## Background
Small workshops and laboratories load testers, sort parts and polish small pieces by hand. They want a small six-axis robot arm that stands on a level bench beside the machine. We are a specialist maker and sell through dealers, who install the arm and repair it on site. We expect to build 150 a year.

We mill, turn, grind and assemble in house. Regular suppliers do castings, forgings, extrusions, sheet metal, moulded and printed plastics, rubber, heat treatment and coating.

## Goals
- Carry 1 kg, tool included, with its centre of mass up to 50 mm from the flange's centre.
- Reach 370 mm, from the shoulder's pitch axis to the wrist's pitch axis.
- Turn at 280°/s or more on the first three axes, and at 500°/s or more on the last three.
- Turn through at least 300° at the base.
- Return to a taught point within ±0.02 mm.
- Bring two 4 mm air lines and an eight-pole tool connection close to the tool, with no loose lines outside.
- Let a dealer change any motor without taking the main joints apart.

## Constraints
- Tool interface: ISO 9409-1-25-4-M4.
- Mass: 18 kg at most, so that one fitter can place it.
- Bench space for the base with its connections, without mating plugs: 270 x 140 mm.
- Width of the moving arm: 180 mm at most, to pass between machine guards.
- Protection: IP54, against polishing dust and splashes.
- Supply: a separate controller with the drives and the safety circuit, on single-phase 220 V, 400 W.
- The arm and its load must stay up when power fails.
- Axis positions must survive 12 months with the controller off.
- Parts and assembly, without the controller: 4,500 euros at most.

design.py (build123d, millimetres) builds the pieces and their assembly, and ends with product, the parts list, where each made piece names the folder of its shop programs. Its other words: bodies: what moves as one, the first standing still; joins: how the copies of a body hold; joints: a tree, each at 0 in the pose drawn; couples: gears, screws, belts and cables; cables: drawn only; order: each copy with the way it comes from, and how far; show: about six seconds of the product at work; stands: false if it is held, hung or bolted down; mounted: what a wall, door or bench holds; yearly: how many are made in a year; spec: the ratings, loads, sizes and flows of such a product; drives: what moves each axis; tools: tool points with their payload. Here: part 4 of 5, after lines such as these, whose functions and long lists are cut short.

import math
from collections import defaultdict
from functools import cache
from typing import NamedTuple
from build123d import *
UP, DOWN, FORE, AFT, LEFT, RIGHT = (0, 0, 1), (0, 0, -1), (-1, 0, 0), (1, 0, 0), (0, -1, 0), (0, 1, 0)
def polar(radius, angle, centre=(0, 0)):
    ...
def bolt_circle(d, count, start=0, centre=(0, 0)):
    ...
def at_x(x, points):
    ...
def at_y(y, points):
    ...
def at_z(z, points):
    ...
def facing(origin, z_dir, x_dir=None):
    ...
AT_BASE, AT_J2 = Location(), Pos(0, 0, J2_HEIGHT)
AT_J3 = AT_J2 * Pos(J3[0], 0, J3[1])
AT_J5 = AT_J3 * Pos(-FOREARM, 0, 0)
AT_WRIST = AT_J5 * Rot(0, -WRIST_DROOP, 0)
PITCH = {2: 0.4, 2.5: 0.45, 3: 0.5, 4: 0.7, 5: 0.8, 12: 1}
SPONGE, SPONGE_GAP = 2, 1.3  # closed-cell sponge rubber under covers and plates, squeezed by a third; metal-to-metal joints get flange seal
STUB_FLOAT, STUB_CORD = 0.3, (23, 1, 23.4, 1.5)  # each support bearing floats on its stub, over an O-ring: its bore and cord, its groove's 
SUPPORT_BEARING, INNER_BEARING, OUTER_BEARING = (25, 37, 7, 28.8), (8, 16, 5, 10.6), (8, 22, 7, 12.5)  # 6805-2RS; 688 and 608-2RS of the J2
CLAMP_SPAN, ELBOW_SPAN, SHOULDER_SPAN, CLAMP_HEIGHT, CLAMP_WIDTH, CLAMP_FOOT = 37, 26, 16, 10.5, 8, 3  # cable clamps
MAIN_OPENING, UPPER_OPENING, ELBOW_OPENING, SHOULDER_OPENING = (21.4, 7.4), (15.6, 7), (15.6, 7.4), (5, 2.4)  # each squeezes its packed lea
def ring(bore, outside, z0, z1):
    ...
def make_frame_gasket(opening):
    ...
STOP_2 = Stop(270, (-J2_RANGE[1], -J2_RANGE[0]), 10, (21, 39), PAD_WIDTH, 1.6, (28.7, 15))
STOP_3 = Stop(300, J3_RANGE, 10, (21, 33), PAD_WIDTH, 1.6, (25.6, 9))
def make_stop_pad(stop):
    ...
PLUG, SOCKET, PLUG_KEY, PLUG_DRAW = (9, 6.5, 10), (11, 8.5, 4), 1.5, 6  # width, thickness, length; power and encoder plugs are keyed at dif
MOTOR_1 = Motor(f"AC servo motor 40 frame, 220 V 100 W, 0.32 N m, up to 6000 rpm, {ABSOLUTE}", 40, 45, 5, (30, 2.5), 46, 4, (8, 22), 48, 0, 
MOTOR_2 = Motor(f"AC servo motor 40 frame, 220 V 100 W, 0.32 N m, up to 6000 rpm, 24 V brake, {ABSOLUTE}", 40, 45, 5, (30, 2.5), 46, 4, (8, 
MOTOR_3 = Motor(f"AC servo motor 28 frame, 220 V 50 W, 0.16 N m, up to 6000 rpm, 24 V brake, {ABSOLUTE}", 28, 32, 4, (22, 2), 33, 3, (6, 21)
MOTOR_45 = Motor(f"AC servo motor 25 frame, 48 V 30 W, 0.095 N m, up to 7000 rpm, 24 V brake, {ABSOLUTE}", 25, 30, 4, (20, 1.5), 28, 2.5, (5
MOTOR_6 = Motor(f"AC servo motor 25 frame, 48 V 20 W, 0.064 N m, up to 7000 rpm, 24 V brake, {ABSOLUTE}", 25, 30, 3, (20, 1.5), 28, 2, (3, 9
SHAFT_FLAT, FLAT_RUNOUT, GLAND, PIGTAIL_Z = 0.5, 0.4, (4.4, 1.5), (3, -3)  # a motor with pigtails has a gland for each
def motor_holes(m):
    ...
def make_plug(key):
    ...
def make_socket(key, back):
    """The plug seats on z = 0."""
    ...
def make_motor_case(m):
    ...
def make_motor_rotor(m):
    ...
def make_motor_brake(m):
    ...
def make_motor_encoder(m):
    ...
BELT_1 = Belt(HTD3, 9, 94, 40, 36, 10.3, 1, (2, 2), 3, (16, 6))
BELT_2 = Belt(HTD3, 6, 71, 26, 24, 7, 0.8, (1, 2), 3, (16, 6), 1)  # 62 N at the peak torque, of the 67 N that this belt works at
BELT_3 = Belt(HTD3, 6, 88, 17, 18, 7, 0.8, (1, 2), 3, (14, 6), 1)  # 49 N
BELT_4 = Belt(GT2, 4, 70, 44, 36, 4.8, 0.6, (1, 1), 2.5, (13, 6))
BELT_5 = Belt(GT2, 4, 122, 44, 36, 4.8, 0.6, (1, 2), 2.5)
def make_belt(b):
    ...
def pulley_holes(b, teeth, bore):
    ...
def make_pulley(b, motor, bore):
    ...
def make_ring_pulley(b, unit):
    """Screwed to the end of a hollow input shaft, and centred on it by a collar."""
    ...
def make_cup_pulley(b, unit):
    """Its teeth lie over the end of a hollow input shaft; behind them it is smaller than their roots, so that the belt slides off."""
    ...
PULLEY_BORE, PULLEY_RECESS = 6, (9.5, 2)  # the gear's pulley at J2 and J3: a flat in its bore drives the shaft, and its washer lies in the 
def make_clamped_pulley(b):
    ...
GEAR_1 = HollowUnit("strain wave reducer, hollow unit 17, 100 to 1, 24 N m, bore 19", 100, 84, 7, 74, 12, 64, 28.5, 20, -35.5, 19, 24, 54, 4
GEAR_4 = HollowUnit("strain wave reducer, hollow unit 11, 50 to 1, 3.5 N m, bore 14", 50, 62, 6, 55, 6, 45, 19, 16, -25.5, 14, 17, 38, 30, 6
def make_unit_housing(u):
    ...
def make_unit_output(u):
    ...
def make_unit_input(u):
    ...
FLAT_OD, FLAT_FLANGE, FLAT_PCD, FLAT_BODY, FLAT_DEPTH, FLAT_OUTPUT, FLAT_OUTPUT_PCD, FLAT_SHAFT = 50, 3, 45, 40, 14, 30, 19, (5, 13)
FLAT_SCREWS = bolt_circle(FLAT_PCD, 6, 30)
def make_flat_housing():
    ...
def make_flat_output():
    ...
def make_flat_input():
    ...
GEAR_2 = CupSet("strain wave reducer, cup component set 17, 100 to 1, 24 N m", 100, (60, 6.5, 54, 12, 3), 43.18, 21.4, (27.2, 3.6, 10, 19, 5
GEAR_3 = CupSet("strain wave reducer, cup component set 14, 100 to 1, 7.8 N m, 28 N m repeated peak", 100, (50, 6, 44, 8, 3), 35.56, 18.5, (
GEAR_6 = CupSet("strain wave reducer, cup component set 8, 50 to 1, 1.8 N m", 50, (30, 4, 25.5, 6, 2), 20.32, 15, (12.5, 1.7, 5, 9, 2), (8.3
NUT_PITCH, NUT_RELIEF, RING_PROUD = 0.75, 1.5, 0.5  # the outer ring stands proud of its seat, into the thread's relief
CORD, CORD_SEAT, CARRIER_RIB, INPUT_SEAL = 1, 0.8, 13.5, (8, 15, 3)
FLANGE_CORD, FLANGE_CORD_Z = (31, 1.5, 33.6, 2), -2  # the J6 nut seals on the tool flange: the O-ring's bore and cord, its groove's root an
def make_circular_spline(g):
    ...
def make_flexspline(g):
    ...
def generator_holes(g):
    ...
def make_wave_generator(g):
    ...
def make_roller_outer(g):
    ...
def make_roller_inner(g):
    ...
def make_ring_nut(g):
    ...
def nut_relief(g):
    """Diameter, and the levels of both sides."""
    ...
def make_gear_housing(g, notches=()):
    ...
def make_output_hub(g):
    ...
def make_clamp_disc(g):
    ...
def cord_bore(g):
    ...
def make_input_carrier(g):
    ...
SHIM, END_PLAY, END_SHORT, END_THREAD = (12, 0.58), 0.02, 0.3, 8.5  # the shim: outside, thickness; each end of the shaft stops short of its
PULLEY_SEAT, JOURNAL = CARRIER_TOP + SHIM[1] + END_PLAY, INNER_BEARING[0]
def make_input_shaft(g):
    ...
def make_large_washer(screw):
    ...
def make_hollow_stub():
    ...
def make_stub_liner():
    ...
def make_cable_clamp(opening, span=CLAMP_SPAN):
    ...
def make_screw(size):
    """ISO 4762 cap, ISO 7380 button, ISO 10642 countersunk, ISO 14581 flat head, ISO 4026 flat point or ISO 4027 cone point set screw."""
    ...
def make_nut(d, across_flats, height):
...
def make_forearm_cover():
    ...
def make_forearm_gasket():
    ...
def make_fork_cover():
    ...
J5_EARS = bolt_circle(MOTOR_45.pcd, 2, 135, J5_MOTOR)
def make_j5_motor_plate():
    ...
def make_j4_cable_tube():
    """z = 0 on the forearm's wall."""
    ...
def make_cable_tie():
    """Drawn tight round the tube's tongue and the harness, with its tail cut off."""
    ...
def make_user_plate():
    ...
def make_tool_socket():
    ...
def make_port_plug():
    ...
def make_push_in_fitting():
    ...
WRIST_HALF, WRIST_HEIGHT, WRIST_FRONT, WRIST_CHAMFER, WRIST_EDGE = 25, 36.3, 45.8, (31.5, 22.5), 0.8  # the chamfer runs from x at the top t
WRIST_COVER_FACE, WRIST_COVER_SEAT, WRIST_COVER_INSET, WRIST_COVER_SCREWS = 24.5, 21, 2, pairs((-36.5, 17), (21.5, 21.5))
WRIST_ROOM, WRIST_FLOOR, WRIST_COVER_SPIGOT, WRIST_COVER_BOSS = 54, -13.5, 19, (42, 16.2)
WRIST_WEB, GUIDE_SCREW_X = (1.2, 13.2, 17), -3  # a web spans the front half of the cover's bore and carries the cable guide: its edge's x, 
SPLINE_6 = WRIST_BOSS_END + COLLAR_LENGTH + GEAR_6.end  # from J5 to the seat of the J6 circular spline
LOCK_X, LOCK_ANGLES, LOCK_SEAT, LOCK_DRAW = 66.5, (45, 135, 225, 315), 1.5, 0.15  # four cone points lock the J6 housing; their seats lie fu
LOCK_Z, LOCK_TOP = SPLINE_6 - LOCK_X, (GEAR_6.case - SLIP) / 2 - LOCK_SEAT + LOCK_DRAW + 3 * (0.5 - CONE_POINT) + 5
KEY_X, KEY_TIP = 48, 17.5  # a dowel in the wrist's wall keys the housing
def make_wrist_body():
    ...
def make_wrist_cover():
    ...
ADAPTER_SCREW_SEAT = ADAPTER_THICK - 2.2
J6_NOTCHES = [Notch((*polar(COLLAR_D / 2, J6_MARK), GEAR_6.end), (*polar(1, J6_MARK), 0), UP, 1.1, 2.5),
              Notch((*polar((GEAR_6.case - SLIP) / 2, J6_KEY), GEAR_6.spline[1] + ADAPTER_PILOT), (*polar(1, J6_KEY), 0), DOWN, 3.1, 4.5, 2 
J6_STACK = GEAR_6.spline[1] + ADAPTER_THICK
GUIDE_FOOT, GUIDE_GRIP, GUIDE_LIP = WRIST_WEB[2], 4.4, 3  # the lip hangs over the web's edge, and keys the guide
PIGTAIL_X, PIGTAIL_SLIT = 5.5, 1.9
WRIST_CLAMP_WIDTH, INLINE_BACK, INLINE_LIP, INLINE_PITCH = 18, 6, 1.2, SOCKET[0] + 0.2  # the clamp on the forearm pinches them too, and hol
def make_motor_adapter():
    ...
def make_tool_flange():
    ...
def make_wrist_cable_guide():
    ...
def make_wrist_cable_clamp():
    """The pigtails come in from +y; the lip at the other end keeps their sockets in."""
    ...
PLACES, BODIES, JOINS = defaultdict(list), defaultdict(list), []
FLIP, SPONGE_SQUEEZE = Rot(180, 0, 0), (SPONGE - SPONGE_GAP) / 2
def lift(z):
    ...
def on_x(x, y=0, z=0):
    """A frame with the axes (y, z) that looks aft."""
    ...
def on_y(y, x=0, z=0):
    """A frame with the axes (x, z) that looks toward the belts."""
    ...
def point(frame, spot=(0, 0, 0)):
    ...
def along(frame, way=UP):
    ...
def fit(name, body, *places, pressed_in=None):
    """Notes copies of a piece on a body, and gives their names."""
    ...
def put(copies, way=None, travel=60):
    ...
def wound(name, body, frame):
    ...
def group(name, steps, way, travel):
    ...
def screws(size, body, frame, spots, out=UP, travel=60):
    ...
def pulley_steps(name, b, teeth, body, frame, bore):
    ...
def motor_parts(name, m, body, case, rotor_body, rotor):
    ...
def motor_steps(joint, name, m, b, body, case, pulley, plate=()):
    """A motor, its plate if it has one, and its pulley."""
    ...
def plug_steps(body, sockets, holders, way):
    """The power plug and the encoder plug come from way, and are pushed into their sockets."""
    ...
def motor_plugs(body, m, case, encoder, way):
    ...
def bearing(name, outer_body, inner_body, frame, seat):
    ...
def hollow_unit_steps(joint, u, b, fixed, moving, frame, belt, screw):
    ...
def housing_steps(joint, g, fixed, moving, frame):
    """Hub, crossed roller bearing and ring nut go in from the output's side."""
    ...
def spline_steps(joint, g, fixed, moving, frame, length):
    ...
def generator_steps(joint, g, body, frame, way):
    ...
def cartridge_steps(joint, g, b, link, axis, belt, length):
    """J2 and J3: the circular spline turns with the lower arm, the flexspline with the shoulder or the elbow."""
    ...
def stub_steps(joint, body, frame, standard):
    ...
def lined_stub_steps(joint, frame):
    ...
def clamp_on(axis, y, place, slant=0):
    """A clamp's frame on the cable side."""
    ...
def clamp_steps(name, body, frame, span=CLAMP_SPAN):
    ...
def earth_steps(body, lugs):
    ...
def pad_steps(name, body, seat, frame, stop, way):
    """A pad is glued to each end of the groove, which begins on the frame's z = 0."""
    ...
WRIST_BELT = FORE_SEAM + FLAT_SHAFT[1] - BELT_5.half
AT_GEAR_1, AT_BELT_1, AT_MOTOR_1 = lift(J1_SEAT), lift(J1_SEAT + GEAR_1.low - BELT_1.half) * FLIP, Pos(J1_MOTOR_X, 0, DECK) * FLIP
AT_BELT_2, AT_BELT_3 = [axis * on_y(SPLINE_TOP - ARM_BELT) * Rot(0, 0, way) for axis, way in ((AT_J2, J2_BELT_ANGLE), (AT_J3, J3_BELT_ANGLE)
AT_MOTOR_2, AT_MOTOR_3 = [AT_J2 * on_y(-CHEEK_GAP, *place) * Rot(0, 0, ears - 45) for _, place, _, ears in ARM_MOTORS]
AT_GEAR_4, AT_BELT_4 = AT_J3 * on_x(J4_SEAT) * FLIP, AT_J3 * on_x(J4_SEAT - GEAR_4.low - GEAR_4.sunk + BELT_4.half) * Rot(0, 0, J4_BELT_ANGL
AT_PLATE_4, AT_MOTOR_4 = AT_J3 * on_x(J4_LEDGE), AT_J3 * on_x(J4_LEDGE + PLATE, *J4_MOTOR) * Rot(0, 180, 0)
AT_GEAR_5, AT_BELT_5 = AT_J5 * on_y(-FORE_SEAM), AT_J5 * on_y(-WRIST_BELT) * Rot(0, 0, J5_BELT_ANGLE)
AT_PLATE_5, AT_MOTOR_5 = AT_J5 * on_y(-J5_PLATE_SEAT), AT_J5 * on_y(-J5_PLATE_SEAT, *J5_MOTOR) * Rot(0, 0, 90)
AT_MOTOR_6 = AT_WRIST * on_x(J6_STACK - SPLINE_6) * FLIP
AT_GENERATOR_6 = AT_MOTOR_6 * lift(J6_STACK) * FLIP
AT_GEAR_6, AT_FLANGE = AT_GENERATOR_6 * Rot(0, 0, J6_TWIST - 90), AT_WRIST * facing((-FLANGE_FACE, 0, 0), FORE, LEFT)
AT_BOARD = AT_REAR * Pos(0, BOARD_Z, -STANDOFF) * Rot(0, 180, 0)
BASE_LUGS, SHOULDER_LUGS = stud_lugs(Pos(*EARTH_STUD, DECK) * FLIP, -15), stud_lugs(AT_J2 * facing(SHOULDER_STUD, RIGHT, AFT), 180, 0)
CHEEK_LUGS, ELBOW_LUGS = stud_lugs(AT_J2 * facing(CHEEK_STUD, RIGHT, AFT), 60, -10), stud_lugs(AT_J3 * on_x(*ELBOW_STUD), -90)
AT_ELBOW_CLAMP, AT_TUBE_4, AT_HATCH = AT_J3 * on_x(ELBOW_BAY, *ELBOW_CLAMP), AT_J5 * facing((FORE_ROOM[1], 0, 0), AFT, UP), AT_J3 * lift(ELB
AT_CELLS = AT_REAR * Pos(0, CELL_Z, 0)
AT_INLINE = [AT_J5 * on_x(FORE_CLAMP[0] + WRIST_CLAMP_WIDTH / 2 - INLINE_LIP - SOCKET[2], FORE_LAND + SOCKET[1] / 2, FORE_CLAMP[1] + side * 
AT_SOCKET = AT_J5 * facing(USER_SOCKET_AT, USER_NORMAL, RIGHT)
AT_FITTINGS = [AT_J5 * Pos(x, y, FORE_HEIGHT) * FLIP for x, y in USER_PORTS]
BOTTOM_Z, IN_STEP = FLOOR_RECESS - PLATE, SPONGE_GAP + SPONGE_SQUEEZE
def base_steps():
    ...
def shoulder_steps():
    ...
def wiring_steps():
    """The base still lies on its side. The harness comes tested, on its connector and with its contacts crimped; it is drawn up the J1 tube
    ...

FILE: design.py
def elbow_steps():
    plate = [put(fit("J4 motor plate", "elbow", AT_PLATE_4), FORE, 30), screws("ISO10642 M2.5x6", "elbow", AT_PLATE_4, at_z(0, J4_EARS), DOWN, 30)]
    return [put(fit("Elbow", "elbow", AT_J3)),
            put(fit("J3 seal", "elbow", AT_J3 * on_y(-ELBOW_HALF), pressed_in="Elbow-1"), LEFT, 20),
            *cartridge_steps("J3", GEAR_3, BELT_3, "elbow", AT_J3, AT_BELT_3, 22),
            put(bearing("Support bearing", "elbow", "lower arm", AT_J3 * on_y(ELBOW_HALF), "Elbow-1"), RIGHT, 20),
            *pad_steps("Stop pad", "elbow", "Elbow-1", AT_J3 * on_y(ELBOW_HALF), STOP_3, RIGHT),
            *group("J4 gear", hollow_unit_steps("J4", GEAR_4, BELT_4, "elbow", "forearm", AT_GEAR_4, AT_BELT_4, "ISO14581 M2x6"), FORE, 50),
            screws("ISO4762 M3x12", "elbow", AT_GEAR_4, at_z(GEAR_4.flange, J4_FLANGE_SCREWS), travel=40),
            wound("J4 belt", "elbow", AT_BELT_4),  # it goes onto the gear's pulley from behind, and is held open through the hatch while the motor's pulley slides in
            *group("J4 motor", motor_steps("J4", "Wrist motor", MOTOR_45, BELT_4, "elbow", AT_MOTOR_4, AT_BELT_4 * BELT_4.pulley(True) * FLIP, plate), AFT, 110),
            screws("ISO4762 M2.5x6", "elbow", AT_PLATE_4, at_z(PLATE, J4_PLATE_SCREWS), travel=100)]


def arm_motor_steps(joint, k, b, case, belt, way_out):
    """The motor goes in through the support cheek's window, and is plugged while its rear end still stands in it."""
    (m, place, _, ears), (back, aside, way) = ARM_MOTORS[k], way_out
    x, z = polar(aside, way)
    motor = [*motor_steps(joint, f"{joint} motor", m, b, "lower arm", case, belt * b.pulley(True)), *motor_plugs("lower arm", m, case, f"{joint} motor encoder-1", RIGHT)]
    return [{"group": f"{joint} motor", "steps": motor}, {"put": [f"@{joint} motor"], "path": [[0, back, 0], [x, 0, z], [0, 130, 0]]},
            screws(f"ISO4762 M{m.screw}x10", "lower arm", AT_J2, at_y(-ear_seat(m), ear_spots(m, place, ears)), LEFT, 40)]


def arm_steps():
    bridge = [put(fit("Bridge", "lower arm", AT_J2)),
              *[put(fit("Dowel 3x10", "lower arm", *[AT_J2 * facing(spot, (0, side, 0)) for spot in at_y(side * (CHEEK_GAP - 5.5), BRIDGE_DOWELS)], pressed_in="Bridge-1"), (0, side, 0), 20) for side in (1, -1)]]
    return [put(fit("Drive cheek", "lower arm", AT_J2), LEFT, 40),
            screws("ISO4762 M3x30", "lower arm", AT_J2, at_y(-SPLINE_SCREW_SEAT, SPLINE_SPOTS[0]), LEFT),
            *group("elbow", elbow_steps(), RIGHT, 150),
            screws("ISO4762 M3x30", "lower arm", AT_J2, at_y(-SPLINE_SCREW_SEAT, SPLINE_SPOTS[1]), LEFT),
            *group("bridge", bridge, RIGHT, 130),
            screws("ISO4762 M4x16", "lower arm", AT_J2, at_y(-DRIVE_BRIDGE_SEAT, BRIDGE_SCREWS), LEFT),
            put(fit("Support cheek", "lower arm", AT_J2), RIGHT, 40),
            screws("ISO4762 M4x14", "lower arm", AT_J2, at_y(SUPPORT_BRIDGE_SEAT, BRIDGE_SCREWS), RIGHT),
            *lined_stub_steps("J2", AT_J2 * on_y(CHEEK_EDGE) * FLIP),
            *lined_stub_steps("J3", AT_J3 * on_y(J3_STUB_SEAT) * FLIP),
            *arm_motor_steps("J3", 1, BELT_3, AT_MOTOR_3, AT_BELT_3, J3_WAY_OUT),
            *arm_motor_steps("J2", 0, BELT_2, AT_MOTOR_2, AT_BELT_2, J2_WAY_OUT),
            wound("J2 belt", "lower arm", AT_BELT_2), wound("J3 belt", "lower arm", AT_BELT_3)]


def forearm_steps():
    fork = [put(fit("Forearm", "forearm", AT_J5)),
            put(fit("J4 seal", "forearm", AT_J5 * on_x(FORE_REAR - FLANGE_RELIEF[1]), pressed_in="Forearm-1"), AFT, 20),
            put(fit("J4 cable tube", "forearm", AT_TUBE_4, pressed_in="Forearm-1"), AFT, 30)]
    wrist = [put(fit("Wrist body", "wrist", AT_WRIST)),
             put(fit("Dowel 2x6", "wrist", AT_WRIST * on_y(-KEY_TIP, -KEY_X), pressed_in="Wrist body-1"), LEFT, 20),
             put(fit("J5 seal", "wrist", AT_WRIST * on_y(-WRIST_HALF), pressed_in="Wrist body-1"), LEFT, 20),
             put(fit("Wrist cover", "wrist", AT_WRIST), RIGHT, 30),
             screws("ISO4762 M2.5x6", "wrist", AT_WRIST, at_y(WRIST_COVER_FACE - 2.3, WRIST_COVER_SCREWS), RIGHT, 30),
             put(bearing("Support bearing", "wrist", "forearm", AT_WRIST * on_y(WRIST_COVER_FACE), "Wrist cover-1"), RIGHT, 20)]
    pulley = AT_BELT_5 * BELT_5.pulley(False)
    gear = [put(fit("J5 gear housing", "forearm", AT_GEAR_5) + fit("J5 gear output", "wrist", AT_WRIST * on_y(-FORE_SEAM)) + fit("J5 gear input", "J5 input", pulley * lift(FORE_SEAM - WRIST_BELT))),
            *pulley_steps("J5 gear pulley", BELT_5, BELT_5.driven, "J5 input", pulley, FLAT_SHAFT[0])]
    plate = [put(fit("J5 motor plate", "forearm", AT_PLATE_5), LEFT, 30), screws("ISO10642 M2.5x6", "forearm", AT_PLATE_5, at_z(PLATE, J5_EARS), travel=30)]
    return [*group("forearm", fork, FORE, 70),
            screws("ISO4762 M3x12", "forearm", AT_J5, at_x(FORE_ROOM[1], J4_OUTPUT_SCREWS), FORE, 160),
            put(fit("Fork gasket", "forearm", AT_J5 * on_x(FORK_CROTCH - IN_STEP)), FORE, 110),
            put(fit("Fork cover", "forearm", AT_J5), FORE, 110),
            screws("ISO4762 M2.5x6", "forearm", AT_J5, at_x(FORK_CROTCH - FORK_COVER + 3, FORK_COVER_SCREWS), FORE, 110),
            *group("wrist", wrist, FORE, 90),
            *group("J5 gear", gear, LEFT, 80),
            screws("ISO4762 M2.5x8", "forearm", AT_GEAR_5, at_z(FLAT_FLANGE, FLAT_SCREWS)),
            screws("ISO10642 M2.5x8", "wrist", AT_WRIST, at_y(WRIST_FLOOR, bolt_circle(FLAT_OUTPUT_PCD, 6)), RIGHT, 100),
            *stub_steps("J5", "forearm", AT_J5 * on_y(FORE_LAND) * FLIP, "ISO7380"),
            *group("J5 motor", motor_steps("J5", "Wrist motor", MOTOR_45, BELT_5, "forearm", AT_MOTOR_5, AT_BELT_5 * BELT_5.pulley(True), plate), LEFT, 130),
            wound("J5 belt", "forearm", AT_BELT_5),
            screws("ISO4762 M2.5x6", "forearm", AT_PLATE_5, at_z(PLATE, J5_PLATE_SCREWS))]


def j6_steps():
    adapter, out = AT_GEAR_6 * lift(GEAR_6.spline[1]), along(AT_FLANGE)
    motor = [put(motor_parts("J6 motor", MOTOR_6, "wrist", AT_MOTOR_6, "J6 motor", AT_MOTOR_6)), *generator_steps("J6", GEAR_6, "J6 motor", AT_GENERATOR_6, out)]
    module = [*housing_steps("J6", GEAR_6, "wrist", "flange", AT_GEAR_6),
              put(fit("J6 O-ring", "wrist", AT_GEAR_6 * lift(GEAR_6.bearing_low + FLANGE_CORD_Z)), out, 20),
              put(fit("Tool flange", "flange", AT_FLANGE), out, 30),
              *spline_steps("J6", GEAR_6, "wrist", "flange", AT_GEAR_6, 18),
              put(fit("J6 motor adapter", "wrist", adapter), -out, 30),
              screws("ISO4762 M2x10", "wrist", adapter, at_z(ADAPTER_SCREW_SEAT, GEAR_6.spline_screws), travel=30),
              *group("J6 motor", motor, -out, 30),
              screws("ISO4762 M2x6", "wrist", AT_MOTOR_6, at_z(-MOTOR_6.flange, MOTOR_6.ears), DOWN, 70)]
    return [*group("J6 module", module, out, 100),
            *[screws("ISO4027 M3x5", "wrist", AT_WRIST, [(-LOCK_X, *polar(LOCK_TOP, a))], (0, *polar(1, a)), 40) for a in LOCK_ANGLES],
            put(fit("Wrist cable guide", "wrist", AT_WRIST), RIGHT, 40),
            screws("ISO4762 M2.5x8", "wrist", AT_WRIST, [(GUIDE_SCREW_X, GUIDE_FOOT + GUIDE_GRIP, 0)], RIGHT)]


def closing_steps():
    """The plugs' housings are clipped over the contacts now, and the clamps close on the harness, with each axis at the middle of its range."""
    user = [put(fit("User plate", "forearm", AT_J5)),
            put(fit("Tool socket", "forearm", AT_SOCKET), USER_NORMAL, 30),
            put(fit("Port plug", "forearm", *[AT_J5 * Pos(*seat) for seat in PORT_SEATS]), UP, 20),
            put(fit("Air fitting", "forearm", *AT_FITTINGS), DOWN, 20)]
    battery = [put(fit("Battery cover", "base", AT_CELLS)),
               put(fit("Backup cell", "base", *[AT_CELLS * facing((0, side * CELL_PITCH / 2, CELL_ROOM[2] - CELL[0] / 2), AFT) for side in (1, -1)]), FORE, 30)]
    inline = [copy for kind, socket in zip(("power", "encoder"), AT_INLINE) for copy in fit(f"J6 {kind} socket", "forearm", socket)]
    tie = fit("Cable tie", "forearm", AT_TUBE_4 * lift(-TUBE_4_TONGUE / 2 - 0.2))
    JOINS.append([*tie, "J4 cable tube-1", "tie"])
    steps = [*motor_plugs("elbow", MOTOR_45, AT_MOTOR_4, "Wrist motor encoder-1", AFT), *motor_plugs("forearm", MOTOR_45, AT_MOTOR_5, "Wrist motor encoder-2", RIGHT),
             *earth_steps("lower arm", CHEEK_LUGS), *earth_steps("elbow", ELBOW_LUGS),
             *clamp_steps("Cable clamp", "lower arm", clamp_on(AT_J2, CHEEK_EDGE, *ARM_CLAMPS[0])),
             *clamp_steps("Upper cable clamp", "lower arm", clamp_on(AT_J2, CHEEK_EDGE, *ARM_CLAMPS[1])),
             *clamp_steps("Elbow cable clamp", "elbow", AT_ELBOW_CLAMP, ELBOW_SPAN),
             {"put": tie, "in_place": "tied"},
             *[put([socket], RIGHT, 30) for socket in inline],
             *clamp_steps("Wrist cable clamp", "forearm", clamp_on(AT_J5, FORE_LAND, FORE_CLAMP, -90)),
             *plug_steps("forearm", AT_INLINE, inline, RIGHT),
             put(fit("User plate gasket", "forearm", AT_J5 * lift(FORE_HEIGHT - IN_STEP)), UP, 20),
             *group("user plate", user, UP, 40),
             screws("ISO4762 M2.5x8", "forearm", AT_J5, at_z(FORE_HEIGHT + USER_SCREW_SEAT, USER_SCREWS)),
             put(fit("Battery gasket", "base", AT_CELLS * lift(-SPONGE_SQUEEZE)), AFT, 50),
             *group("battery", battery, AFT, 50),
             screws("ISO4762 M3x8", "base", AT_CELLS, at_z(CELL_SCREW_SEAT, CELL_SCREWS)),
             put(fit("Hatch gasket", "elbow", AT_HATCH * lift(-IN_STEP)), UP, 20),
             put(fit("Belt hatch", "elbow", AT_HATCH), UP, 20),
             screws("ISO10642 M2.5x6", "elbow", AT_HATCH, at_z(PLATE, HATCH_SCREWS), travel=20),
             put(fit("Elbow gasket", "elbow", AT_J3 * on_x(ELBOW_LAND - SPONGE_SQUEEZE)), AFT, 30),
             put(fit("Elbow cap", "elbow", AT_J3), AFT, 40),
             screws("ISO4762 M3x16", "elbow", AT_J3, at_x(ELBOW_SCREW_SEAT, ELBOW_CAP_SCREWS), AFT)]
    for side in (AT_J5, AT_J5 * FLIP):
        steps += [put(fit("Forearm gasket", "forearm", side * on_y(SPONGE_SQUEEZE - FORE_LAND)), along(side, LEFT)),
                  put(fit("Forearm cover", "forearm", side), along(side, LEFT)),
                  screws("ISO4762 M2.5x14", "forearm", side, at_y(-FORE_SCREW_SEAT, FORE_SCREWS), LEFT)]
    return [*steps,
            put(fit("Drive cover gasket", "lower arm", AT_J2 * on_y(SPONGE_SQUEEZE - CHEEK_LAND)), LEFT, 30),
            put(fit("Drive cover", "lower arm", AT_J2), LEFT, 30),
            screws("ISO4762 M3x16", "lower arm", AT_J2, at_y(-DRIVE_SCREW_SEAT, DRIVE_COVER_SCREWS), LEFT, 40),
            put(fit("Cable cover gasket", "lower arm", AT_J2 * on_y(CHEEK_LAND - SPONGE_SQUEEZE + SPONGE)), RIGHT, 30),
            put(fit("Cable cover", "lower arm", AT_J2), RIGHT, 30),
            screws("ISO4762 M3x10", "lower arm", AT_J2, at_y(CABLE_SCREW_SEAT, CABLE_COVER_SCREWS), RIGHT, 40)]


ORDER = [*base_steps(), *shoulder_steps(), *wiring_steps(), *arm_steps(), *forearm_steps(), *j6_steps(), *closing_steps()]

# ---------------------------------------------------------------- harness
MAINS, LOW_VOLTS, J6_POWER, SIGNAL, TRUNK = (4.4, "orange rubber"), (3.2, "orange rubber"), (2.8, "orange rubber"), (3.6, "green rubber"), (3.6, "grey rubber")  # diameter and sleeve
TOOL_LEAD, PIGTAIL, CELL_LEAD, EARTH, AIR = (3.2, "black rubber"), (2.1, "black rubber"), (1.6, "red plastic"), (2.4, "green-yellow plastic"), (4, "blue plastic")
BEND = 3.2  # bend radius, in diameters


class Lane(NamedTuple):
    """Where one line lies in the harness; under a clamp: across, high."""
    wide: tuple  # in the J1 tube and the J2 stub
    main: tuple  # under the first two clamps
    upper: tuple = None  # under the third
    narrow: tuple = None  # in the J3 stub and the J4 tube
    elbow: tuple = None  # under the elbow's clamp


J2_LANE, J3_LANE = Lane((-5.7, 0), (-8.2, 2.2)), Lane((5.7, 0), (8.2, 2.2))
J4_LANE, J5_LANE = Lane((-2.9, 3.3), (-3.3, 5.6), (-1.9, 1.6), (7.1, 0.3), (2.5, 1.6)), Lane((2.9, 3.3), (6.1, 5.5), (5.9, 5.3), (3.4, -1.8), (2.1, 4.9))
J6_LANE, TOOL_LANE = Lane((0, 5.2), (3.1, 5.4), (2.7, 5.1), (0.2, -3.9), (-3.8, 1.5)), Lane((0, -5.7), (0, 1.6), (-3.7, 5.2), (0.3, 3.9), (-0.7, 1.6))
BUS_LANE, EARTH_LANE = Lane((0, 1.3), (0, 5), (1.6, 1.8), (3.4, 2), (5.9, 1.8)), Lane((-5.7, 3.5), (-6.1, 5), (-0.5, 4.6), (-3.5, -6.3), (-6.5, 1.3))
AIR_LANES = [Lane((-2.05, -2.2), (-3.8, 2), (-5.6, 2), (-3.1, 2.1), (-5.6, 5)), Lane((2.05, -2.2), (3.8, 2), (5.5, 2), (-3.1, -2.1), (-1.6, 5.3))]
ONWARD_LANE = BUS_LANE._replace(elbow=(5.7, 5.5))  # the bus from the J4 encoder on
CONTACTS_X, BOARD_X = BASE_REAR + PLATE - 10, BASE_REAR + PLATE - STANDOFF - BOARD_SIZE[2]
RISER_X, HARNESS_Z, SHOULDER_RISE, CHEEK_RUN, CHEEK_BOW, BUS_PAIR = 117.7, 13, 29.2, 72, (20, 100), 2.2
# The middle of the bundle where it lies slack: from the J1 tube round the base under the belt's guard; from the J3 stub to the elbow's clamp; from the J4 tube round the elbow's cap to that clamp
BASE_LOOP, J1_TWIST = [(0, 0), (30, -8), (47, 13), (35, 37), (-21, 37), (-42, 14), (-42, -14), (-21, -37), (40, -37), (66, 0)], 120
J3_LOOP = [(0, 40, 0), (0, 20, 0), (46, 22, -25), (46, -21, -25), (42, -21, 0)]
J4_LOOP = [(-40, 0, 0), (-30, 0, 0), (-20, 3, 0), (53, 3, 0), (72, -28, 6), (70, -28, -27), (68, 28, -27), (60, 28, 27), (51, -25, 27), (41, -23, 0)]
COIL_CENTRE, COIL_START, COIL_PITCH, COIL_LEVELS = (0, -2), 15, 2.3, (43, 40.7)


def rounded(d, corners):
    """The way along (body, point) corners, each of which is rounded, as (body, point, direction)."""
    points = [p for _, p in corners]
    ways = [(b - a).normalized() for a, b in zip(points, points[1:])]
    through = [(corners[0][0], points[0], ways[0])]
    for (body, p), before, after in zip(corners[1:], ways, ways[1:]):
        half, radius = math.radians(before.get_angle(after)) / 2, BEND * d
        run = max(radius * math.tan(half), 1.5)
        middle = [(body, p + (after - before).normalized() * radius * (1 / math.cos(half) - 1), (before + after).normalized())] if half > 0.4 else []
        through += [(body, p - before * run, before), *middle, (body, p + after * run, after)]
    return [*through, (corners[-1][0], points[-1], ways[-1])]


def laid(kind, through):
    return {"d": kind[0], "finish": kind[1], "through": [[body, [round(c, 2) for c in p], [round(c, 3) for c in way]] for body, p, way in through]}


def cable(kind, *corners):
    return laid(kind, rounded(kind[0], corners))


def on(body, frame, *spots):
    return [(body, point(frame, spot)) for spot in spots]


def bundle(body, frame, offset, corners):
    """The corners of one line in a bundle; offset: where it lies, square to the bundle, at the first."""
    points, offset = [Vector(corner) for corner in corners], Vector(offset)
    ways = [(b - a).normalized() for a, b in zip(points, points[1:])]
    spots = []
    for p, before, after in zip(points[1:], ways, ways[1:]):
        lean = offset.dot(after) / (1 + before.dot(after))
        spots.append(p + offset - before * lean)
        offset -= (before + after) * lean
    return on(body, frame, *spots)


def to_plug(body, socket, back, aside=0.0):
    """The last corner before a plug, and the plug's end."""
    return on(body, socket, (aside, 0, PLUG[2] + back), (aside, 0, PLUG[2]))


def from_j1_plug(k, z):
    """These leads leave their plugs' sides, and run down to z."""
    start = point(AT_MOTOR_1 * MOTOR_1.sockets[k], (PLUG[0] / 2, 0, PLUG[2] - 3))
    return [("base", start), ("base", Vector(start.X, start.Y, z))]


def from_connector(lane):
    y, z = 3 * lane.main[0], CONNECTOR_Z - 1.5 * lane.main[1]
    return on("base", AT_BASE, (CONTACTS_X, y, z), (119, y, z), (107, 0.5 * y, BRACKET_LOW - lane.main[1]))


def from_board(socket):
    return on("base", AT_BOARD, (*socket, BOARD_SIZE[2]), (*socket, BOARD_SIZE[2] + BOARD_X - RISER_X))


def from_inlet(k):
    y, z = AIR_INLETS[k]
    return on("base", AT_BASE, (BASE_REAR + PLATE - UNION_INSIDE, y, z), (RISER_X, y, z), (RISER_X, 1.55 * y, HARNESS_Z - 4))


def under_clamp(k, lane, run):
    across, high = (lane.main, lane.upper)[k]
    place, slant = ARM_CLAMPS[k]
    x, z = polar(run, slant + 90, polar(across, slant, place))
    return x, CHEEK_EDGE + high, z


def to_lug(body, frame, back):
    return on(body, frame, *[(LUG[2] + run, 0, LUG[3] / 2) for run in (back, 0)])


def to_shoulder(lane):
    """The bundle turns by J1_TWIST on its way up the J1 tube."""
    (u, v), (across, high) = lane.wide, lane.main
    level = (CABLE_WAY[1] + CABLE_WAY[2]) / 2 - v
    clamped = [(BASE_CLAMP_X + run, across, BRACKET_LOW - high) for run in (7, -20)]
    loop = bundle("base", AT_BASE, point(Rot(0, 0, J1_TWIST), (u, v, 0)), [(0, 0, DECK), *at_z(HARNESS_Z, BASE_LOOP)])
    return [*on("base", AT_BASE, *clamped), *loop[::-1], *[corner for z, share in ((DECK, 0.8), (J1_SEAT, 0.55), (TURNTABLE_LOW + 6, 0.25)) for corner in on("shoulder", Rot(0, 0, share * J1_TWIST), (u, v, z))],
            *on("shoulder", AT_J2, (u, v, level), (u, SHOULDER_RISE + v, level))]


def through_j2(lane):
    (u, v), (across, high) = lane.wide, lane.main
    return [*on("shoulder", AT_J2, (u, SHOULDER_RISE + v, -v)),
            *on("lower arm", AT_J2, (u, CHEEK_RUN + 0.25 * v, -v), (2 + 0.7 * across, CHEEK_RUN - 3 + high / 3, 22), under_clamp(0, lane, -7), under_clamp(0, lane, 5))]


def into_j3(lane):
    (u, v), high = lane.narrow, lane.upper[1]
    return on("lower arm", AT_J2, under_clamp(1, lane, -12), under_clamp(1, lane, 8)) + on("lower arm", AT_J3, (u, CHEEK_EDGE + high, v))


def to_lower_arm(lane):
    return to_shoulder(lane) + through_j2(lane)


def to_elbow(lane):
    across, high = lane.main
    return to_lower_arm(lane) + on("lower arm", AT_J2, (CHEEK_BOW[0] + across, CHEEK_EDGE + high + 2, CHEEK_BOW[1])) + into_j3(lane)


def in_elbow_clamp(lane, *levels):
    across, high = lane.elbow
    return on("elbow", AT_ELBOW_CLAMP, *[(across, z, high) for z in levels])


def through_j3(lane):
    """Up to the elbow's clamp."""
    u, v = lane.narrow
    return bundle("elbow", AT_J3, (u, 0, v), J3_LOOP) + in_elbow_clamp(lane, -7)


def through_j4(lane, x):
    """It runs straight as far as x in the forearm."""
    return bundle("elbow", AT_J3, (0, *lane.narrow), J4_LOOP)[::-1] + on("forearm", AT_J5, (x, *lane.narrow))


def to_forearm(lane, x):
    return to_elbow(lane) + through_j3(lane) + in_elbow_clamp(lane, 7) + through_j4(lane, x)


def from_shoulder_lug(k, side):
    """Round the stud's side, and down toward the shoulder's clamp."""
    x, y, z = side * EARTH[0] / 2, SHOULDER_WEB + EARTH[0] / 2, SHOULDER_CLAMP[1]
    return to_lug("shoulder", SHOULDER_LUGS[k], 9)[::-1] + on("shoulder", AT_J2, (side * 23, y + 1, z + 19), (x, y, z + 12))

def pigtail(k):
    """From the J6 motor's gland round its rear and up the guide, two and a half times round the coil, and into its socket."""
    level, z, end = COIL_LEVELS[k], PIGTAIL_Z[k], point(AT_INLINE[k], (0, 0, -INLINE_BACK))
    low, out = COIL_CENTRE[1] - COIL_START, (-1020, -1005)[k]
    gland, beside = J6_STACK - SPLINE_6 + MOTOR_6.length + GLAND[1], MOTOR_6.square / 2 + 1.6
    start = on("wrist", AT_WRIST, (gland, 0, z), (gland + 7, 0, z), (gland + 7, beside, z), (PIGTAIL_X, beside, z), (PIGTAIL_X, level, z), (PIGTAIL_X, level, low), (-2, level, low))
    coil = [("forearm", point(AT_WRIST, (x, level, w)), along(AT_WRIST, (u, 0, v))) for angle in range(-135, out - 1, -15)[::2]
            for (x, w), (u, v) in [(polar(COIL_START + COIL_PITCH * (-90 - angle) / 360, angle, COIL_CENTRE), polar(1, angle - 90))]]
    tail = [coil[-1][:2], ("forearm", end + Vector(-10, level - end.Y, 0)), ("forearm", end + Vector(-3.3, 0, 0)), ("forearm", end)]
    return laid(PIGTAIL, rounded(PIGTAIL[0], start) + coil + rounded(PIGTAIL[0], tail)[1:])


def power_leads():
    j2, j3, j4, j5 = [case * m.sockets[0] for m, case in PLUGGED]
    return [cable(MAINS, *from_j1_plug(0, 75), *on("base", AT_BASE, (121, -4, CONNECTOR_Z + 10), (CONTACTS_X, -4, CONNECTOR_Z + 10))),
            cable(MAINS, *from_connector(J2_LANE), *to_lower_arm(J2_LANE), *to_plug("lower arm", j2, 15)),
            cable(MAINS, *from_connector(J3_LANE), *to_lower_arm(J3_LANE), *to_plug("lower arm", j3, 18)),
            cable(LOW_VOLTS, *from_connector(J4_LANE), *to_elbow(J4_LANE), *through_j3(J4_LANE), *in_elbow_clamp(J4_LANE, 6), *to_plug("elbow", j4, 18)),
            cable(LOW_VOLTS, *from_connector(J5_LANE), *to_forearm(J5_LANE, 80), *on("forearm", AT_J5, (76, 14, 16)), *to_plug("forearm", j5, 10.5)),
            cable(J6_POWER, *from_connector(J6_LANE), *to_forearm(J6_LANE, 94), *on("forearm", AT_J5, (88, 0, -2.8), (70, 0, -2.4)), *to_plug("forearm", AT_INLINE[0], 17))]


def encoder_leads():
    j2, j3, j4, j5 = [case * m.sockets[1] for m, case in PLUGGED]
    level = j4.position.Z - AT_J3.position.Z
    return [cable(TRUNK, *on("base", AT_BASE, (CONTACTS_X, -TRUNK_SOCKET[0], CONNECTOR_Z + 10), (RISER_X, -TRUNK_SOCKET[0], CONNECTOR_Z + 10)), *from_board(TRUNK_SOCKET)[::-1]),
            cable(SIGNAL, *from_j1_plug(1, BOARD_Z + J1_SOCKET[1]), from_board(J1_SOCKET)[0]),
            cable(SIGNAL, *from_board(BUS_SOCKET), *on("base", AT_BASE, (RISER_X, 0, HARNESS_Z - 4)), *to_lower_arm(BUS_LANE), *to_plug("lower arm", j2, 18.5, -BUS_PAIR)),
            cable(SIGNAL, *to_plug("lower arm", j2, 13, BUS_PAIR)[::-1], *to_plug("lower arm", j3, 15, -BUS_PAIR)),
            cable(SIGNAL, *to_plug("lower arm", j3, 18, BUS_PAIR)[::-1], *into_j3(BUS_LANE), *through_j3(BUS_LANE), *in_elbow_clamp(BUS_LANE, level), *on("elbow", j4, (BUS_PAIR, 0, PLUG[2]))),
            cable(SIGNAL, *on("elbow", j4, (-BUS_PAIR, 0, PLUG[2])), *in_elbow_clamp(ONWARD_LANE, level, -17), *on("elbow", AT_J3, (61, -33, -17)), *through_j4(BUS_LANE, 83), *on("forearm", AT_J5, (85, 15, 17)),
                  *to_plug("forearm", j5, 12, BUS_PAIR)),
            cable(SIGNAL, *to_plug("forearm", j5, 13, -BUS_PAIR)[::-1], *to_plug("forearm", AT_INLINE[1], 6)),
            *[cable(CELL_LEAD, *on("base", AT_CELLS, (-2 * x, side * (CELL_PITCH - CELL[0]) / 2, CELL_ROOM[2] - CELL[0] / 2), (-x, 0, CELL_ROOM[2] - CELL[0] / 2)), *on("base", AT_BOARD, (x, y, 0)))
              for side, (x, y) in zip((1, -1), CELL_SOCKETS)]]


def earth_wires():
    below = SHOULDER_WEB + EARTH[0] / 2, SHOULDER_CLAMP[1] - 13
    return [cable(EARTH, *on("base", AT_BASE, (CONTACTS_X, -36, CONNECTOR_Z), (123, -36, CONNECTOR_Z), (111, -30.5, CONNECTOR_Z), (61, -30.5, CONNECTOR_Z)), *to_lug("base", BASE_LUGS[0], 4)),
            cable(EARTH, *from_connector(EARTH_LANE), *to_shoulder(EARTH_LANE)[:-1], *on("shoulder", AT_J2, (-EARTH[0] / 2, below[0], below[1] - 5)), *from_shoulder_lug(0, -1)[::-1]),
            cable(EARTH, *from_shoulder_lug(1, 1), *on("shoulder", AT_J2, (EARTH[0] / 2, *below), (-9, SHOULDER_RISE + 2, below[1])), *through_j2(EARTH_LANE), *to_lug("lower arm", CHEEK_LUGS[0], 8)),
            cable(EARTH, *to_lug("lower arm", CHEEK_LUGS[1], 8)[::-1], *into_j3(EARTH_LANE), *through_j3(EARTH_LANE), *to_lug("elbow", ELBOW_LUGS[0], 4))]


def tool_lines():
    """The air tube to the rear port makes a turn round the forearm's room first."""
    def to_fitting(k):
        return on("forearm", AT_FITTINGS[k], (0, 0, 29.5), (0, 0, 16.7))

    rear, front = AIR_LANES
    return [cable(TOOL_LEAD, *from_connector(TOOL_LANE), *to_forearm(TOOL_LANE, 84.5), *on("forearm", AT_SOCKET, (0, 0, -20), (0, 0, -12))),
            cable(AIR, *from_inlet(0), *to_forearm(rear, 69), *on("forearm", AT_J5, (69, 24, 4), (97, 24, 9)), *to_fitting(1)),
            cable(AIR, *from_inlet(1), *to_forearm(front, 81), *on("forearm", AT_FITTINGS[0], (0, 0, 22.3), (0, 0, 16.7)))]


PLUGGED = [(MOTOR_2, AT_MOTOR_2), (MOTOR_3, AT_MOTOR_3), (MOTOR_45, AT_MOTOR_4), (MOTOR_45, AT_MOTOR_5)]


def harness():
    return [*power_leads(), *encoder_leads(), pigtail(0), pigtail(1), *earth_wires(), *tool_lines()]


def placed(name, piece):
    return [place * piece for place in PLACES[name]]


if __name__ == "__main__":
    assembly = Compound(children=[
        *placed("Base", make_base()),  # Base
        *placed("Bottom plate", make_bottom_plate()),  # Bottom plate
        *placed("Bottom gasket", make_frame_gasket(belt_room_1)),  # Bottom gasket
        *placed("Rear plate", make_rear_plate()),  # Rear plate
        *placed("Rear gasket", make_frame_gasket(rear_opening)),  # Rear gasket
        *placed("Encoder board", make_encoder_board()),  # Encoder board
        *placed("Connector housing", make_connector_housing()),  # Connector housing
        *placed("Connector insert", make_connector_insert()),  # Connector insert
        *placed("Connector lever", make_connector_lever()),  # Connector lever
        *placed("J1 motor plate", make_j1_motor_plate()),  # J1 motor plate
        *placed("Turntable", make_turntable()),  # Turntable
        *placed("J1 cable tube", make_j1_cable_tube()),  # J1 cable tube
        *placed("Shoulder", make_shoulder()),  # Shoulder
        *placed("Shoulder cover", make_shoulder_cover()),  # Shoulder cover
        *placed("Drive cheek", make_drive_cheek()),  # Drive cheek
        *placed("Support cheek", make_support_cheek()),  # Support cheek
        *placed("Bridge", make_bridge()),  # Bridge
        *placed("Drive cover", make_drive_cover()),  # Drive cover
        *placed("Cable cover", make_cable_cover()),  # Cable cover
        *placed("Hollow stub", make_hollow_stub()),  # Hollow stub
        *placed("Cable clamp", make_cable_clamp(MAIN_OPENING)),  # Cable clamp
        *placed("Elbow", make_elbow()),  # Elbow
        *placed("Elbow cap", make_elbow_cap()),  # Elbow cap
        *placed("Elbow gasket", make_elbow_gasket()),  # Elbow gasket
        *placed("J4 motor plate", make_j4_motor_plate()),  # J4 motor plate
        *placed("J4 cable tube", make_j4_cable_tube()),  # J4 cable tube
        *placed("Forearm", make_forearm()),  # Forearm
        *placed("Forearm cover", make_forearm_cover()),  # Forearm cover
        *placed("Forearm gasket", make_forearm_gasket()),  # Forearm gasket
        *placed("Fork cover", make_fork_cover()),  # Fork cover
        *placed("J5 motor plate", make_j5_motor_plate()),  # J5 motor plate
        *placed("User plate", make_user_plate()),  # User plate
        *placed("Tool socket", make_tool_socket()),  # Tool socket
        *placed("Port plug", make_port_plug()),  # Port plug
        *placed("Wrist body", make_wrist_body()),  # Wrist body
        *placed("Wrist cover", make_wrist_cover()),  # Wrist cover
        *placed("Tool flange", make_tool_flange()),  # Tool flange
        *placed("Drive cover gasket", make_arm_gasket(DRIVE_COVER_SCREWS)),  # Drive cover gasket
        *placed("Cable cover gasket", make_arm_gasket(CABLE_COVER_SCREWS)),  # Cable cover gasket
        *placed("J6 motor adapter", make_motor_adapter()),  # J6 motor adapter
        *placed("Air inlet", make_bulkhead_union()),  # Air inlet
        *placed("Air inlet nut", make_nut(UNION_THREAD, 16, 5)),  # Air inlet nut
        *placed("Air fitting", make_push_in_fitting()),  # Air fitting
        *placed("J2 gear housing", make_gear_housing(GEAR_2)),  # J2 gear housing
        *placed("J2 output hub", make_output_hub(GEAR_2)),  # J2 output hub
        *placed("J2 clamp disc", make_clamp_disc(GEAR_2)),  # J2 clamp disc
        *placed("J2 input carrier", make_input_carrier(GEAR_2)),  # J2 input carrier
        *placed("J2 input shaft", make_input_shaft(GEAR_2)),  # J2 input shaft
        *placed("J2 circular spline", make_circular_spline(GEAR_2)),  # J2 circular spline
        *placed("J2 flexspline", make_flexspline(GEAR_2)),  # J2 flexspline
        *placed("J2 wave generator", make_wave_generator(GEAR_2)),  # J2 wave generator
        *placed("J2 roller bearing outer ring", make_roller_outer(GEAR_2)),  # J2 roller bearing outer ring
        *placed("J2 roller bearing inner ring", make_roller_inner(GEAR_2)),  # J2 roller bearing inner ring
        *placed("J2 ring nut", make_ring_nut(GEAR_2)),  # J2 ring nut
        *placed("J2 O-ring", make_o_ring(cord_bore(GEAR_2), CORD)),  # J2 O-ring
        *placed("J3 gear housing", make_gear_housing(GEAR_3)),  # J3 gear housing
        *placed("J3 output hub", make_output_hub(GEAR_3)),  # J3 output hub
        *placed("J3 clamp disc", make_clamp_disc(GEAR_3)),  # J3 clamp disc
        *placed("J3 input carrier", make_input_carrier(GEAR_3)),  # J3 input carrier
        *placed("J3 input shaft", make_input_shaft(GEAR_3)),  # J3 input shaft
        *placed("J3 circular spline", make_circular_spline(GEAR_3)),  # J3 circular spline
        *placed("J3 flexspline", make_flexspline(GEAR_3)),  # J3 flexspline
        *placed("J3 wave generator", make_wave_generator(GEAR_3)),  # J3 wave generator
        *placed("J3 roller bearing outer ring", make_roller_outer(GEAR_3)),  # J3 roller bearing outer ring
        *placed("J3 roller bearing inner ring", make_roller_inner(GEAR_3)),  # J3 roller bearing inner ring
        *placed("J3 ring nut", make_ring_nut(GEAR_3)),  # J3 ring nut
        *placed("J3 O-ring", make_o_ring(cord_bore(GEAR_3), CORD)),  # J3 O-ring
        *placed("J6 gear housing", make_gear_housing(GEAR_6, J6_NOTCHES)),  # J6 gear housing
        *placed("J6 O-ring", make_o_ring(*FLANGE_CORD[:2])),  # J6 O-ring
        *placed("J6 output hub", make_output_hub(GEAR_6)),  # J6 output hub
        *placed("J6 clamp disc", make_clamp_disc(GEAR_6)),  # J6 clamp disc
        *placed("J6 circular spline", make_circular_spline(GEAR_6)),  # J6 circular spline
        *placed("J6 flexspline", make_flexspline(GEAR_6)),  # J6 flexspline
        *placed("J6 wave generator", make_wave_generator(GEAR_6)),  # J6 wave generator
        *placed("J6 roller bearing outer ring", make_roller_outer(GEAR_6)),  # J6 roller bearing outer ring
        *placed("J6 roller bearing inner ring", make_roller_inner(GEAR_6)),  # J6 roller bearing inner ring
        *placed("J6 ring nut", make_ring_nut(GEAR_6)),  # J6 ring nut
        *placed("J1 gear housing", make_unit_housing(GEAR_1)),  # J1 gear housing
        *placed("J1 gear output", make_unit_output(GEAR_1)),  # J1 gear output
        *placed("J1 gear input", make_unit_input(GEAR_1)),  # J1 gear input
        *placed("J4 gear housing", make_unit_housing(GEAR_4)),  # J4 gear housing
        *placed("J4 gear output", make_unit_output(GEAR_4)),  # J4 gear output
        *placed("J4 gear input", make_unit_input(GEAR_4)),  # J4 gear input
        *placed("J5 gear housing", make_flat_housing()),  # J5 gear housing
        *placed("J5 gear output", make_flat_output()),  # J5 gear output
        *placed("J5 gear input", make_flat_input()),  # J5 gear input
        *placed("J1 motor case", make_motor_case(MOTOR_1)),  # J1 motor case
        *placed("J1 motor rotor", make_motor_rotor(MOTOR_1)),  # J1 motor rotor
        *placed("J1 motor encoder", make_motor_encoder(MOTOR_1)),  # J1 motor encoder
        *placed("J2 motor case", make_motor_case(MOTOR_2)),  # J2 motor case
        *placed("J2 motor rotor", make_motor_rotor(MOTOR_2)),  # J2 motor rotor
        *placed("J2 motor brake", make_motor_brake(MOTOR_2)),  # J2 motor brake
        *placed("J2 motor encoder", make_motor_encoder(MOTOR_2)),  # J2 motor encoder
        *placed("J3 motor case", make_motor_case(MOTOR_3)),  # J3 motor case
        *placed("J3 motor rotor", make_motor_rotor(MOTOR_3)),  # J3 motor rotor
        *placed("J3 motor brake", make_motor_brake(MOTOR_3)),  # J3 motor brake
        *placed("J3 motor encoder", make_motor_encoder(MOTOR_3)),  # J3 motor encoder
        *placed("Wrist motor case", make_motor_case(MOTOR_45)),  # Wrist motor case
        *placed("Wrist motor rotor", make_motor_rotor(MOTOR_45)),  # Wrist motor rotor
        *placed("Wrist motor brake", make_motor_brake(MOTOR_45)),  # Wrist motor brake
        *placed("Wrist motor encoder", make_motor_encoder(MOTOR_45)),  # Wrist motor encoder
        *placed("J6 motor case", make_motor_case(MOTOR_6)),  # J6 motor case
        *placed("J6 motor rotor", make_motor_rotor(MOTOR_6)),  # J6 motor rotor
        *placed("J6 motor brake", make_motor_brake(MOTOR_6)),  # J6 motor brake
        *placed("J6 motor encoder", make_motor_encoder(MOTOR_6)),  # J6 motor encoder
        *placed("J1 belt", make_belt(BELT_1)),  # J1 belt
        *placed("J1 motor pulley", make_pulley(BELT_1, True, MOTOR_1.shaft[0])),  # J1 motor pulley
        *placed("J1 gear pulley", make_ring_pulley(BELT_1, GEAR_1)),  # J1 gear pulley
        *placed("J2 belt", make_belt(BELT_2)),  # J2 belt
        *placed("J2 motor pulley", make_pulley(BELT_2, True, MOTOR_2.shaft[0])),  # J2 motor pulley
        *placed("J2 gear pulley", make_clamped_pulley(BELT_2)),  # J2 gear pulley
        *placed("J3 belt", make_belt(BELT_3)),  # J3 belt
        *placed("J3 motor pulley", make_pulley(BELT_3, True, MOTOR_3.shaft[0])),  # J3 motor pulley
        *placed("J3 gear pulley", make_clamped_pulley(BELT_3)),  # J3 gear pulley
        *placed("J4 belt", make_belt(BELT_4)),  # J4 belt
        *placed("J4 motor pulley", make_pulley(BELT_4, True, MOTOR_45.shaft[0])),  # J4 motor pulley
        *placed("J4 gear pulley", make_cup_pulley(BELT_4, GEAR_4)),  # J4 gear pulley
        *placed("J5 belt", make_belt(BELT_5)),  # J5 belt
        *placed("J5 motor pulley", make_pulley(BELT_5, True, MOTOR_45.shaft[0])),  # J5 motor pulley
        *placed("J5 gear pulley", make_pulley(BELT_5, False, FLAT_SHAFT[0])),  # J5 gear pulley
        *placed("J1 seal", make_lip_seal(*SEAL_1)),  # J1 seal
        *placed("J2 seal", make_lip_seal(*SEAL_2)),  # J2 seal
        *placed("J3 seal", make_lip_seal(*SEAL_3)),  # J3 seal
        *placed("J4 seal", make_lip_seal(*SEAL_4)),  # J4 seal
        *placed("J5 seal", make_lip_seal(*SEAL_5)),  # J5 seal
        *placed("Inner bearing outer ring", make_ball_outer(INNER_BEARING)),  # Inner bearing outer ring
        *placed("Inner bearing inner ring", make_ball_inner(INNER_BEARING)),  # Inner bearing inner ring
        *placed("Outer bearing outer ring", make_ball_outer(OUTER_BEARING)),  # Outer bearing outer ring
        *placed("Outer bearing inner ring", make_ball_inner(OUTER_BEARING)),  # Outer bearing inner ring
        *placed("Input seal", make_lip_seal(*INPUT_SEAL)),  # Input seal
        *placed("Support bearing outer ring", make_ball_outer(SUPPORT_BEARING)),  # Support bearing outer ring
        *placed("Support bearing inner ring", make_ball_inner(SUPPORT_BEARING)),  # Support bearing inner ring
        *placed("Shim", ring(JOURNAL, SHIM[0], 0, SHIM[1])),  # Shim
        *placed("Large washer M3", make_large_washer(3)),  # Large washer M3
        *placed("Large washer M4", make_large_washer(4)),  # Large washer M4
        *placed("Stop pad", make_stop_pad(STOP_3)),  # Stop pad
        *placed("J2 stop pad", make_stop_pad(STOP_2)),  # J2 stop pad
        *placed("Standoff", ring(3, 4.2, 0, STANDOFF)),  # Standoff
        *placed("Stub O-ring", make_o_ring(*STUB_CORD[:2])),  # Stub O-ring
        *placed("Lock nut M3", make_nut(3, 5.5, 4)),  # Lock nut M3
        *placed("Stub liner", make_stub_liner()),  # Stub liner
        *placed("Earth lug", make_earth_lug()),  # Earth lug
        *placed("Earth washer", ring(4.3, LUG[0], 0, EARTH_WASHER)),  # Earth washer
        *placed("User plate gasket", make_frame_gasket(user_window)),  # User plate gasket
        *placed("Fork gasket", make_frame_gasket(fork_opening)),  # Fork gasket
        *placed("Upper cable clamp", make_cable_clamp(UPPER_OPENING)),  # Upper cable clamp
        *placed("Elbow cable clamp", make_cable_clamp(ELBOW_OPENING, ELBOW_SPAN)),  # Elbow cable clamp
        *placed("Shoulder cable clamp", make_cable_clamp(SHOULDER_OPENING, SHOULDER_SPAN)),  # Shoulder cable clamp
        *placed("Cable tie", make_cable_tie()),  # Cable tie
        *placed("Belt hatch", make_belt_hatch()),  # Belt hatch
        *placed("Hatch gasket", make_frame_gasket(hatch_window)),  # Hatch gasket
        *placed("Wrist cable clamp", make_wrist_cable_clamp()),  # Wrist cable clamp
        *placed("Wrist cable guide", make_wrist_cable_guide()),  # Wrist cable guide
        *placed("Cable bracket", make_cable_bracket()),  # Cable bracket
        *placed("Battery cover", make_battery_cover()),  # Battery cover
        *placed("Battery gasket", make_battery_gasket()),  # Battery gasket
        *placed("Backup cell", make_cell()),  # Backup cell
        *placed("Power plug", make_plug(0)),  # Power plug
        *placed("Encoder plug", make_plug(1)),  # Encoder plug
        *placed("J6 power socket", make_socket(0, INLINE_BACK)),  # J6 power socket
        *placed("J6 encoder socket", make_socket(1, INLINE_BACK)),  # J6 encoder socket
        *placed("Dowel 2x6", make_dowel(2, 6)),  # Dowel 2x6
        *placed("Dowel 3x10", make_dowel(3, 10)),  # Dowel 3x10
        *placed("Dowel 6x16", make_dowel(6, 16)),  # Dowel 6x16
        *placed("Flat head screw M2x6", make_screw("ISO14581 M2x6")),  # Flat head screw M2x6
        *placed("Cap screw M2x6", make_screw("ISO4762 M2x6")),  # Cap screw M2x6
        *placed("Cap screw M2x10", make_screw("ISO4762 M2x10")),  # Cap screw M2x10
        *placed("Cap screw M2x18", make_screw("ISO4762 M2x18")),  # Cap screw M2x18
        *placed("Cap screw M2.5x6", make_screw("ISO4762 M2.5x6")),  # Cap screw M2.5x6
        *placed("Cap screw M2.5x8", make_screw("ISO4762 M2.5x8")),  # Cap screw M2.5x8
        *placed("Cap screw M2.5x14", make_screw("ISO4762 M2.5x14")),  # Cap screw M2.5x14
        *placed("Cap screw M3x8", make_screw("ISO4762 M3x8")),  # Cap screw M3x8
        *placed("Cap screw M3x10", make_screw("ISO4762 M3x10")),  # Cap screw M3x10
        *placed("Cap screw M3x12", make_screw("ISO4762 M3x12")),  # Cap screw M3x12
        *placed("Cap screw M3x14", make_screw("ISO4762 M3x14")),  # Cap screw M3x14
        *placed("Cap screw M3x16", make_screw("ISO4762 M3x16")),  # Cap screw M3x16
        *placed("Cap screw M3x22", make_screw("ISO4762 M3x22")),  # Cap screw M3x22
        *placed("Cap screw M3x30", make_screw("ISO4762 M3x30")),  # Cap screw M3x30
        *placed("Cap screw M4x8", make_screw("ISO4762 M4x8")),  # Cap screw M4x8
        *placed("Cap screw M4x10", make_screw("ISO4762 M4x10")),  # Cap screw M4x10
        *placed("Cap screw M4x12", make_screw("ISO4762 M4x12")),  # Cap screw M4x12
        *placed("Cap screw M4x14", make_screw("ISO4762 M4x14")),  # Cap screw M4x14
        *placed("Cap screw M4x16", make_screw("ISO4762 M4x16")),  # Cap screw M4x16
        *placed("Cap screw M4x22", make_screw("ISO4762 M4x22")),  # Cap screw M4x22
        *placed("Cap screw M5x30", make_screw("ISO4762 M5x30")),  # Cap screw M5x30
        *placed("Button screw M3x6", make_screw("ISO7380 M3x6")),  # Button screw M3x6
        *placed("Button screw M3x8", make_screw("ISO7380 M3x8")),  # Button screw M3x8
        *placed("Countersunk screw M2.5x6", make_screw("ISO10642 M2.5x6")),  # Countersunk screw M2.5x6
        *placed("Countersunk screw M2.5x8", make_screw("ISO10642 M2.5x8")),  # Countersunk screw M2.5x8
        *placed("Set screw M2x3", make_screw("ISO4026 M2x3")),  # Set screw M2x3
        *placed("Set screw M2.5x4", make_screw("ISO4026 M2.5x4")),  # Set screw M2.5x4
        *placed("Set screw M2.5x5", make_screw("ISO4026 M2.5x5")),  # Set screw M2.5x5
        *placed("Set screw M3x4", make_screw("ISO4026 M3x4")),  # Set screw M3x4
        *placed("Set screw M3x5", make_screw("ISO4026 M3x5")),  # Set screw M3x5
        *placed("Cone point screw M3x5", make_screw("ISO4027 M3x5")),  # Cone point screw M3x5
    ])


# ---------------------------------------------------------------- the product
WHITE, ALUMINIUM, STEEL, STAINLESS = "#f0f0ee paint", "aluminium 6061-T6", "steel C45", "stainless steel 303"
HUB_STEEL, HUB_TEMPER = "alloy steel 42CrMo4", "quenched and tempered, 28 to 32 HRC"  # the bar is bought so; the collars of the J2 and J3 hubs carry the whole preload of the flexsplines' screws


def made(material, finish, *names):
    return {name: {"folder": name.lower().replace(" ", "_"), "material": material, "finish": finish} for name in names}


def threads(patterns):
    return [{"male": False, "d": h.d, "pitch": PITCH[h.d], "from": spot, "to": Vector(spot) + Vector(h.into) * h.depth} for h in patterns if h.kind == "tap" for spot in h.spots]


def male(d, pitch, length):
    return [{"male": True, "d": d, "pitch": pitch, "from": [0, 0, 0], "to": [0, 0, -length]}]


def bought(name, grams=None, material="steel", finish="steel", thread=(), **more):
    return {"bought": name, "material": material, "finish": finish, **({"grams": grams} if grams else {}), **({"threads": thread} if thread else {}), **more}


def motor_pieces(name, m):
    case, rotor, brake, encoder = m.grams
    return {f"{name} case": bought(m.name, case, finish="black paint", thread=threads(motor_holes(m))), f"{name} rotor": bought(m.name, rotor),
            **({f"{name} brake": bought(m.name, brake, finish="dark grey paint")} if brake else {}), f"{name} encoder": bought(m.name, encoder, "PBT-GF30", "black plastic")}


def belt_pieces(joint, b, motor, bore=None, unit=None):
    def pulley(teeth, flanges, d, holes=()):
        return bought(f"timing pulley {b.tooth.name}, {teeth} teeth, for {b.width} mm belt, {('one flange', 'two flanges')[flanges - 1]}, bore {d}", None, "aluminium", "aluminium", threads(holes))

    driven = pulley(b.driven, b.flanges[0], *((bore, pulley_holes(b, b.driven, bore)) if bore else [f"{unit.bore}, with bolt circle" if unit else f"{PULLEY_BORE} with a flat, counterbored"]))
    return {f"{joint} belt": bought(f"timing belt {b.tooth.name}, {b.teeth * b.tooth.pitch} long, {b.width} wide", None, "rubber CR", "black rubber", flexible=True),
            f"{joint} motor pulley": pulley(b.driving, b.flanges[1], motor.shaft[0], pulley_holes(b, b.driving, motor.shaft[0])), f"{joint} gear pulley": driven}


def gear_pieces(joint, name, grams, output, shaft=()):
    return {f"{joint} gear {part}": bought(name, g, thread=threads(holes)) for part, g, holes in zip(("housing", "output", "input"), grams, ((), output, shaft))}


def cup_pieces(joint, g, grams, rollers, kilonewtons):
    bearing_name = "crossed roller bearing {} x {} x {}, sealed, {} kN".format(*g.rollers[:3], kilonewtons)
    return {f"{joint} circular spline": bought(g.name, grams[0]), f"{joint} flexspline": bought(g.name, grams[1], flexible=True),
            f"{joint} wave generator": bought(g.name, grams[2], thread=threads(generator_holes(g))),
            f"{joint} roller bearing outer ring": bought(bearing_name, rollers[0]), f"{joint} roller bearing inner ring": bought(bearing_name, rollers[1])}


def threaded_pair(joint, g, material, finish):
    """A gear housing and its ring nut."""
    thread = {"d": g.nut[0], "pitch": NUT_PITCH}
    planned = {"gear housing": {"male": False, **thread, "from": [0, 0, g.end], "to": [0, 0, nut_relief(g)[1][1]]}, "ring nut": {"male": True, **thread, "from": [0, 0, 0], "to": [0, 0, 0.2 - g.nut[1]]}}
    return {name: {**piece, "threads": [screw]} for part, screw in planned.items() for name, piece in made(material, finish, f"{joint} {part}").items()}


def hinge(name, parent, child, frame, way=UP, limits=None):
    return {"name": name, "type": "hinge", "on": parent, "moves": child, "at": frame.position, "axis": along(frame, way), **({"range": limits} if limits else {})}


def belt_stage(joint, body, b, belt, way):
    return [hinge(f"{joint} input", body, f"{joint} input", belt, way), hinge(f"{joint} motor", body, f"{joint} motor", belt * Pos(b.span, 0, 0), way)]
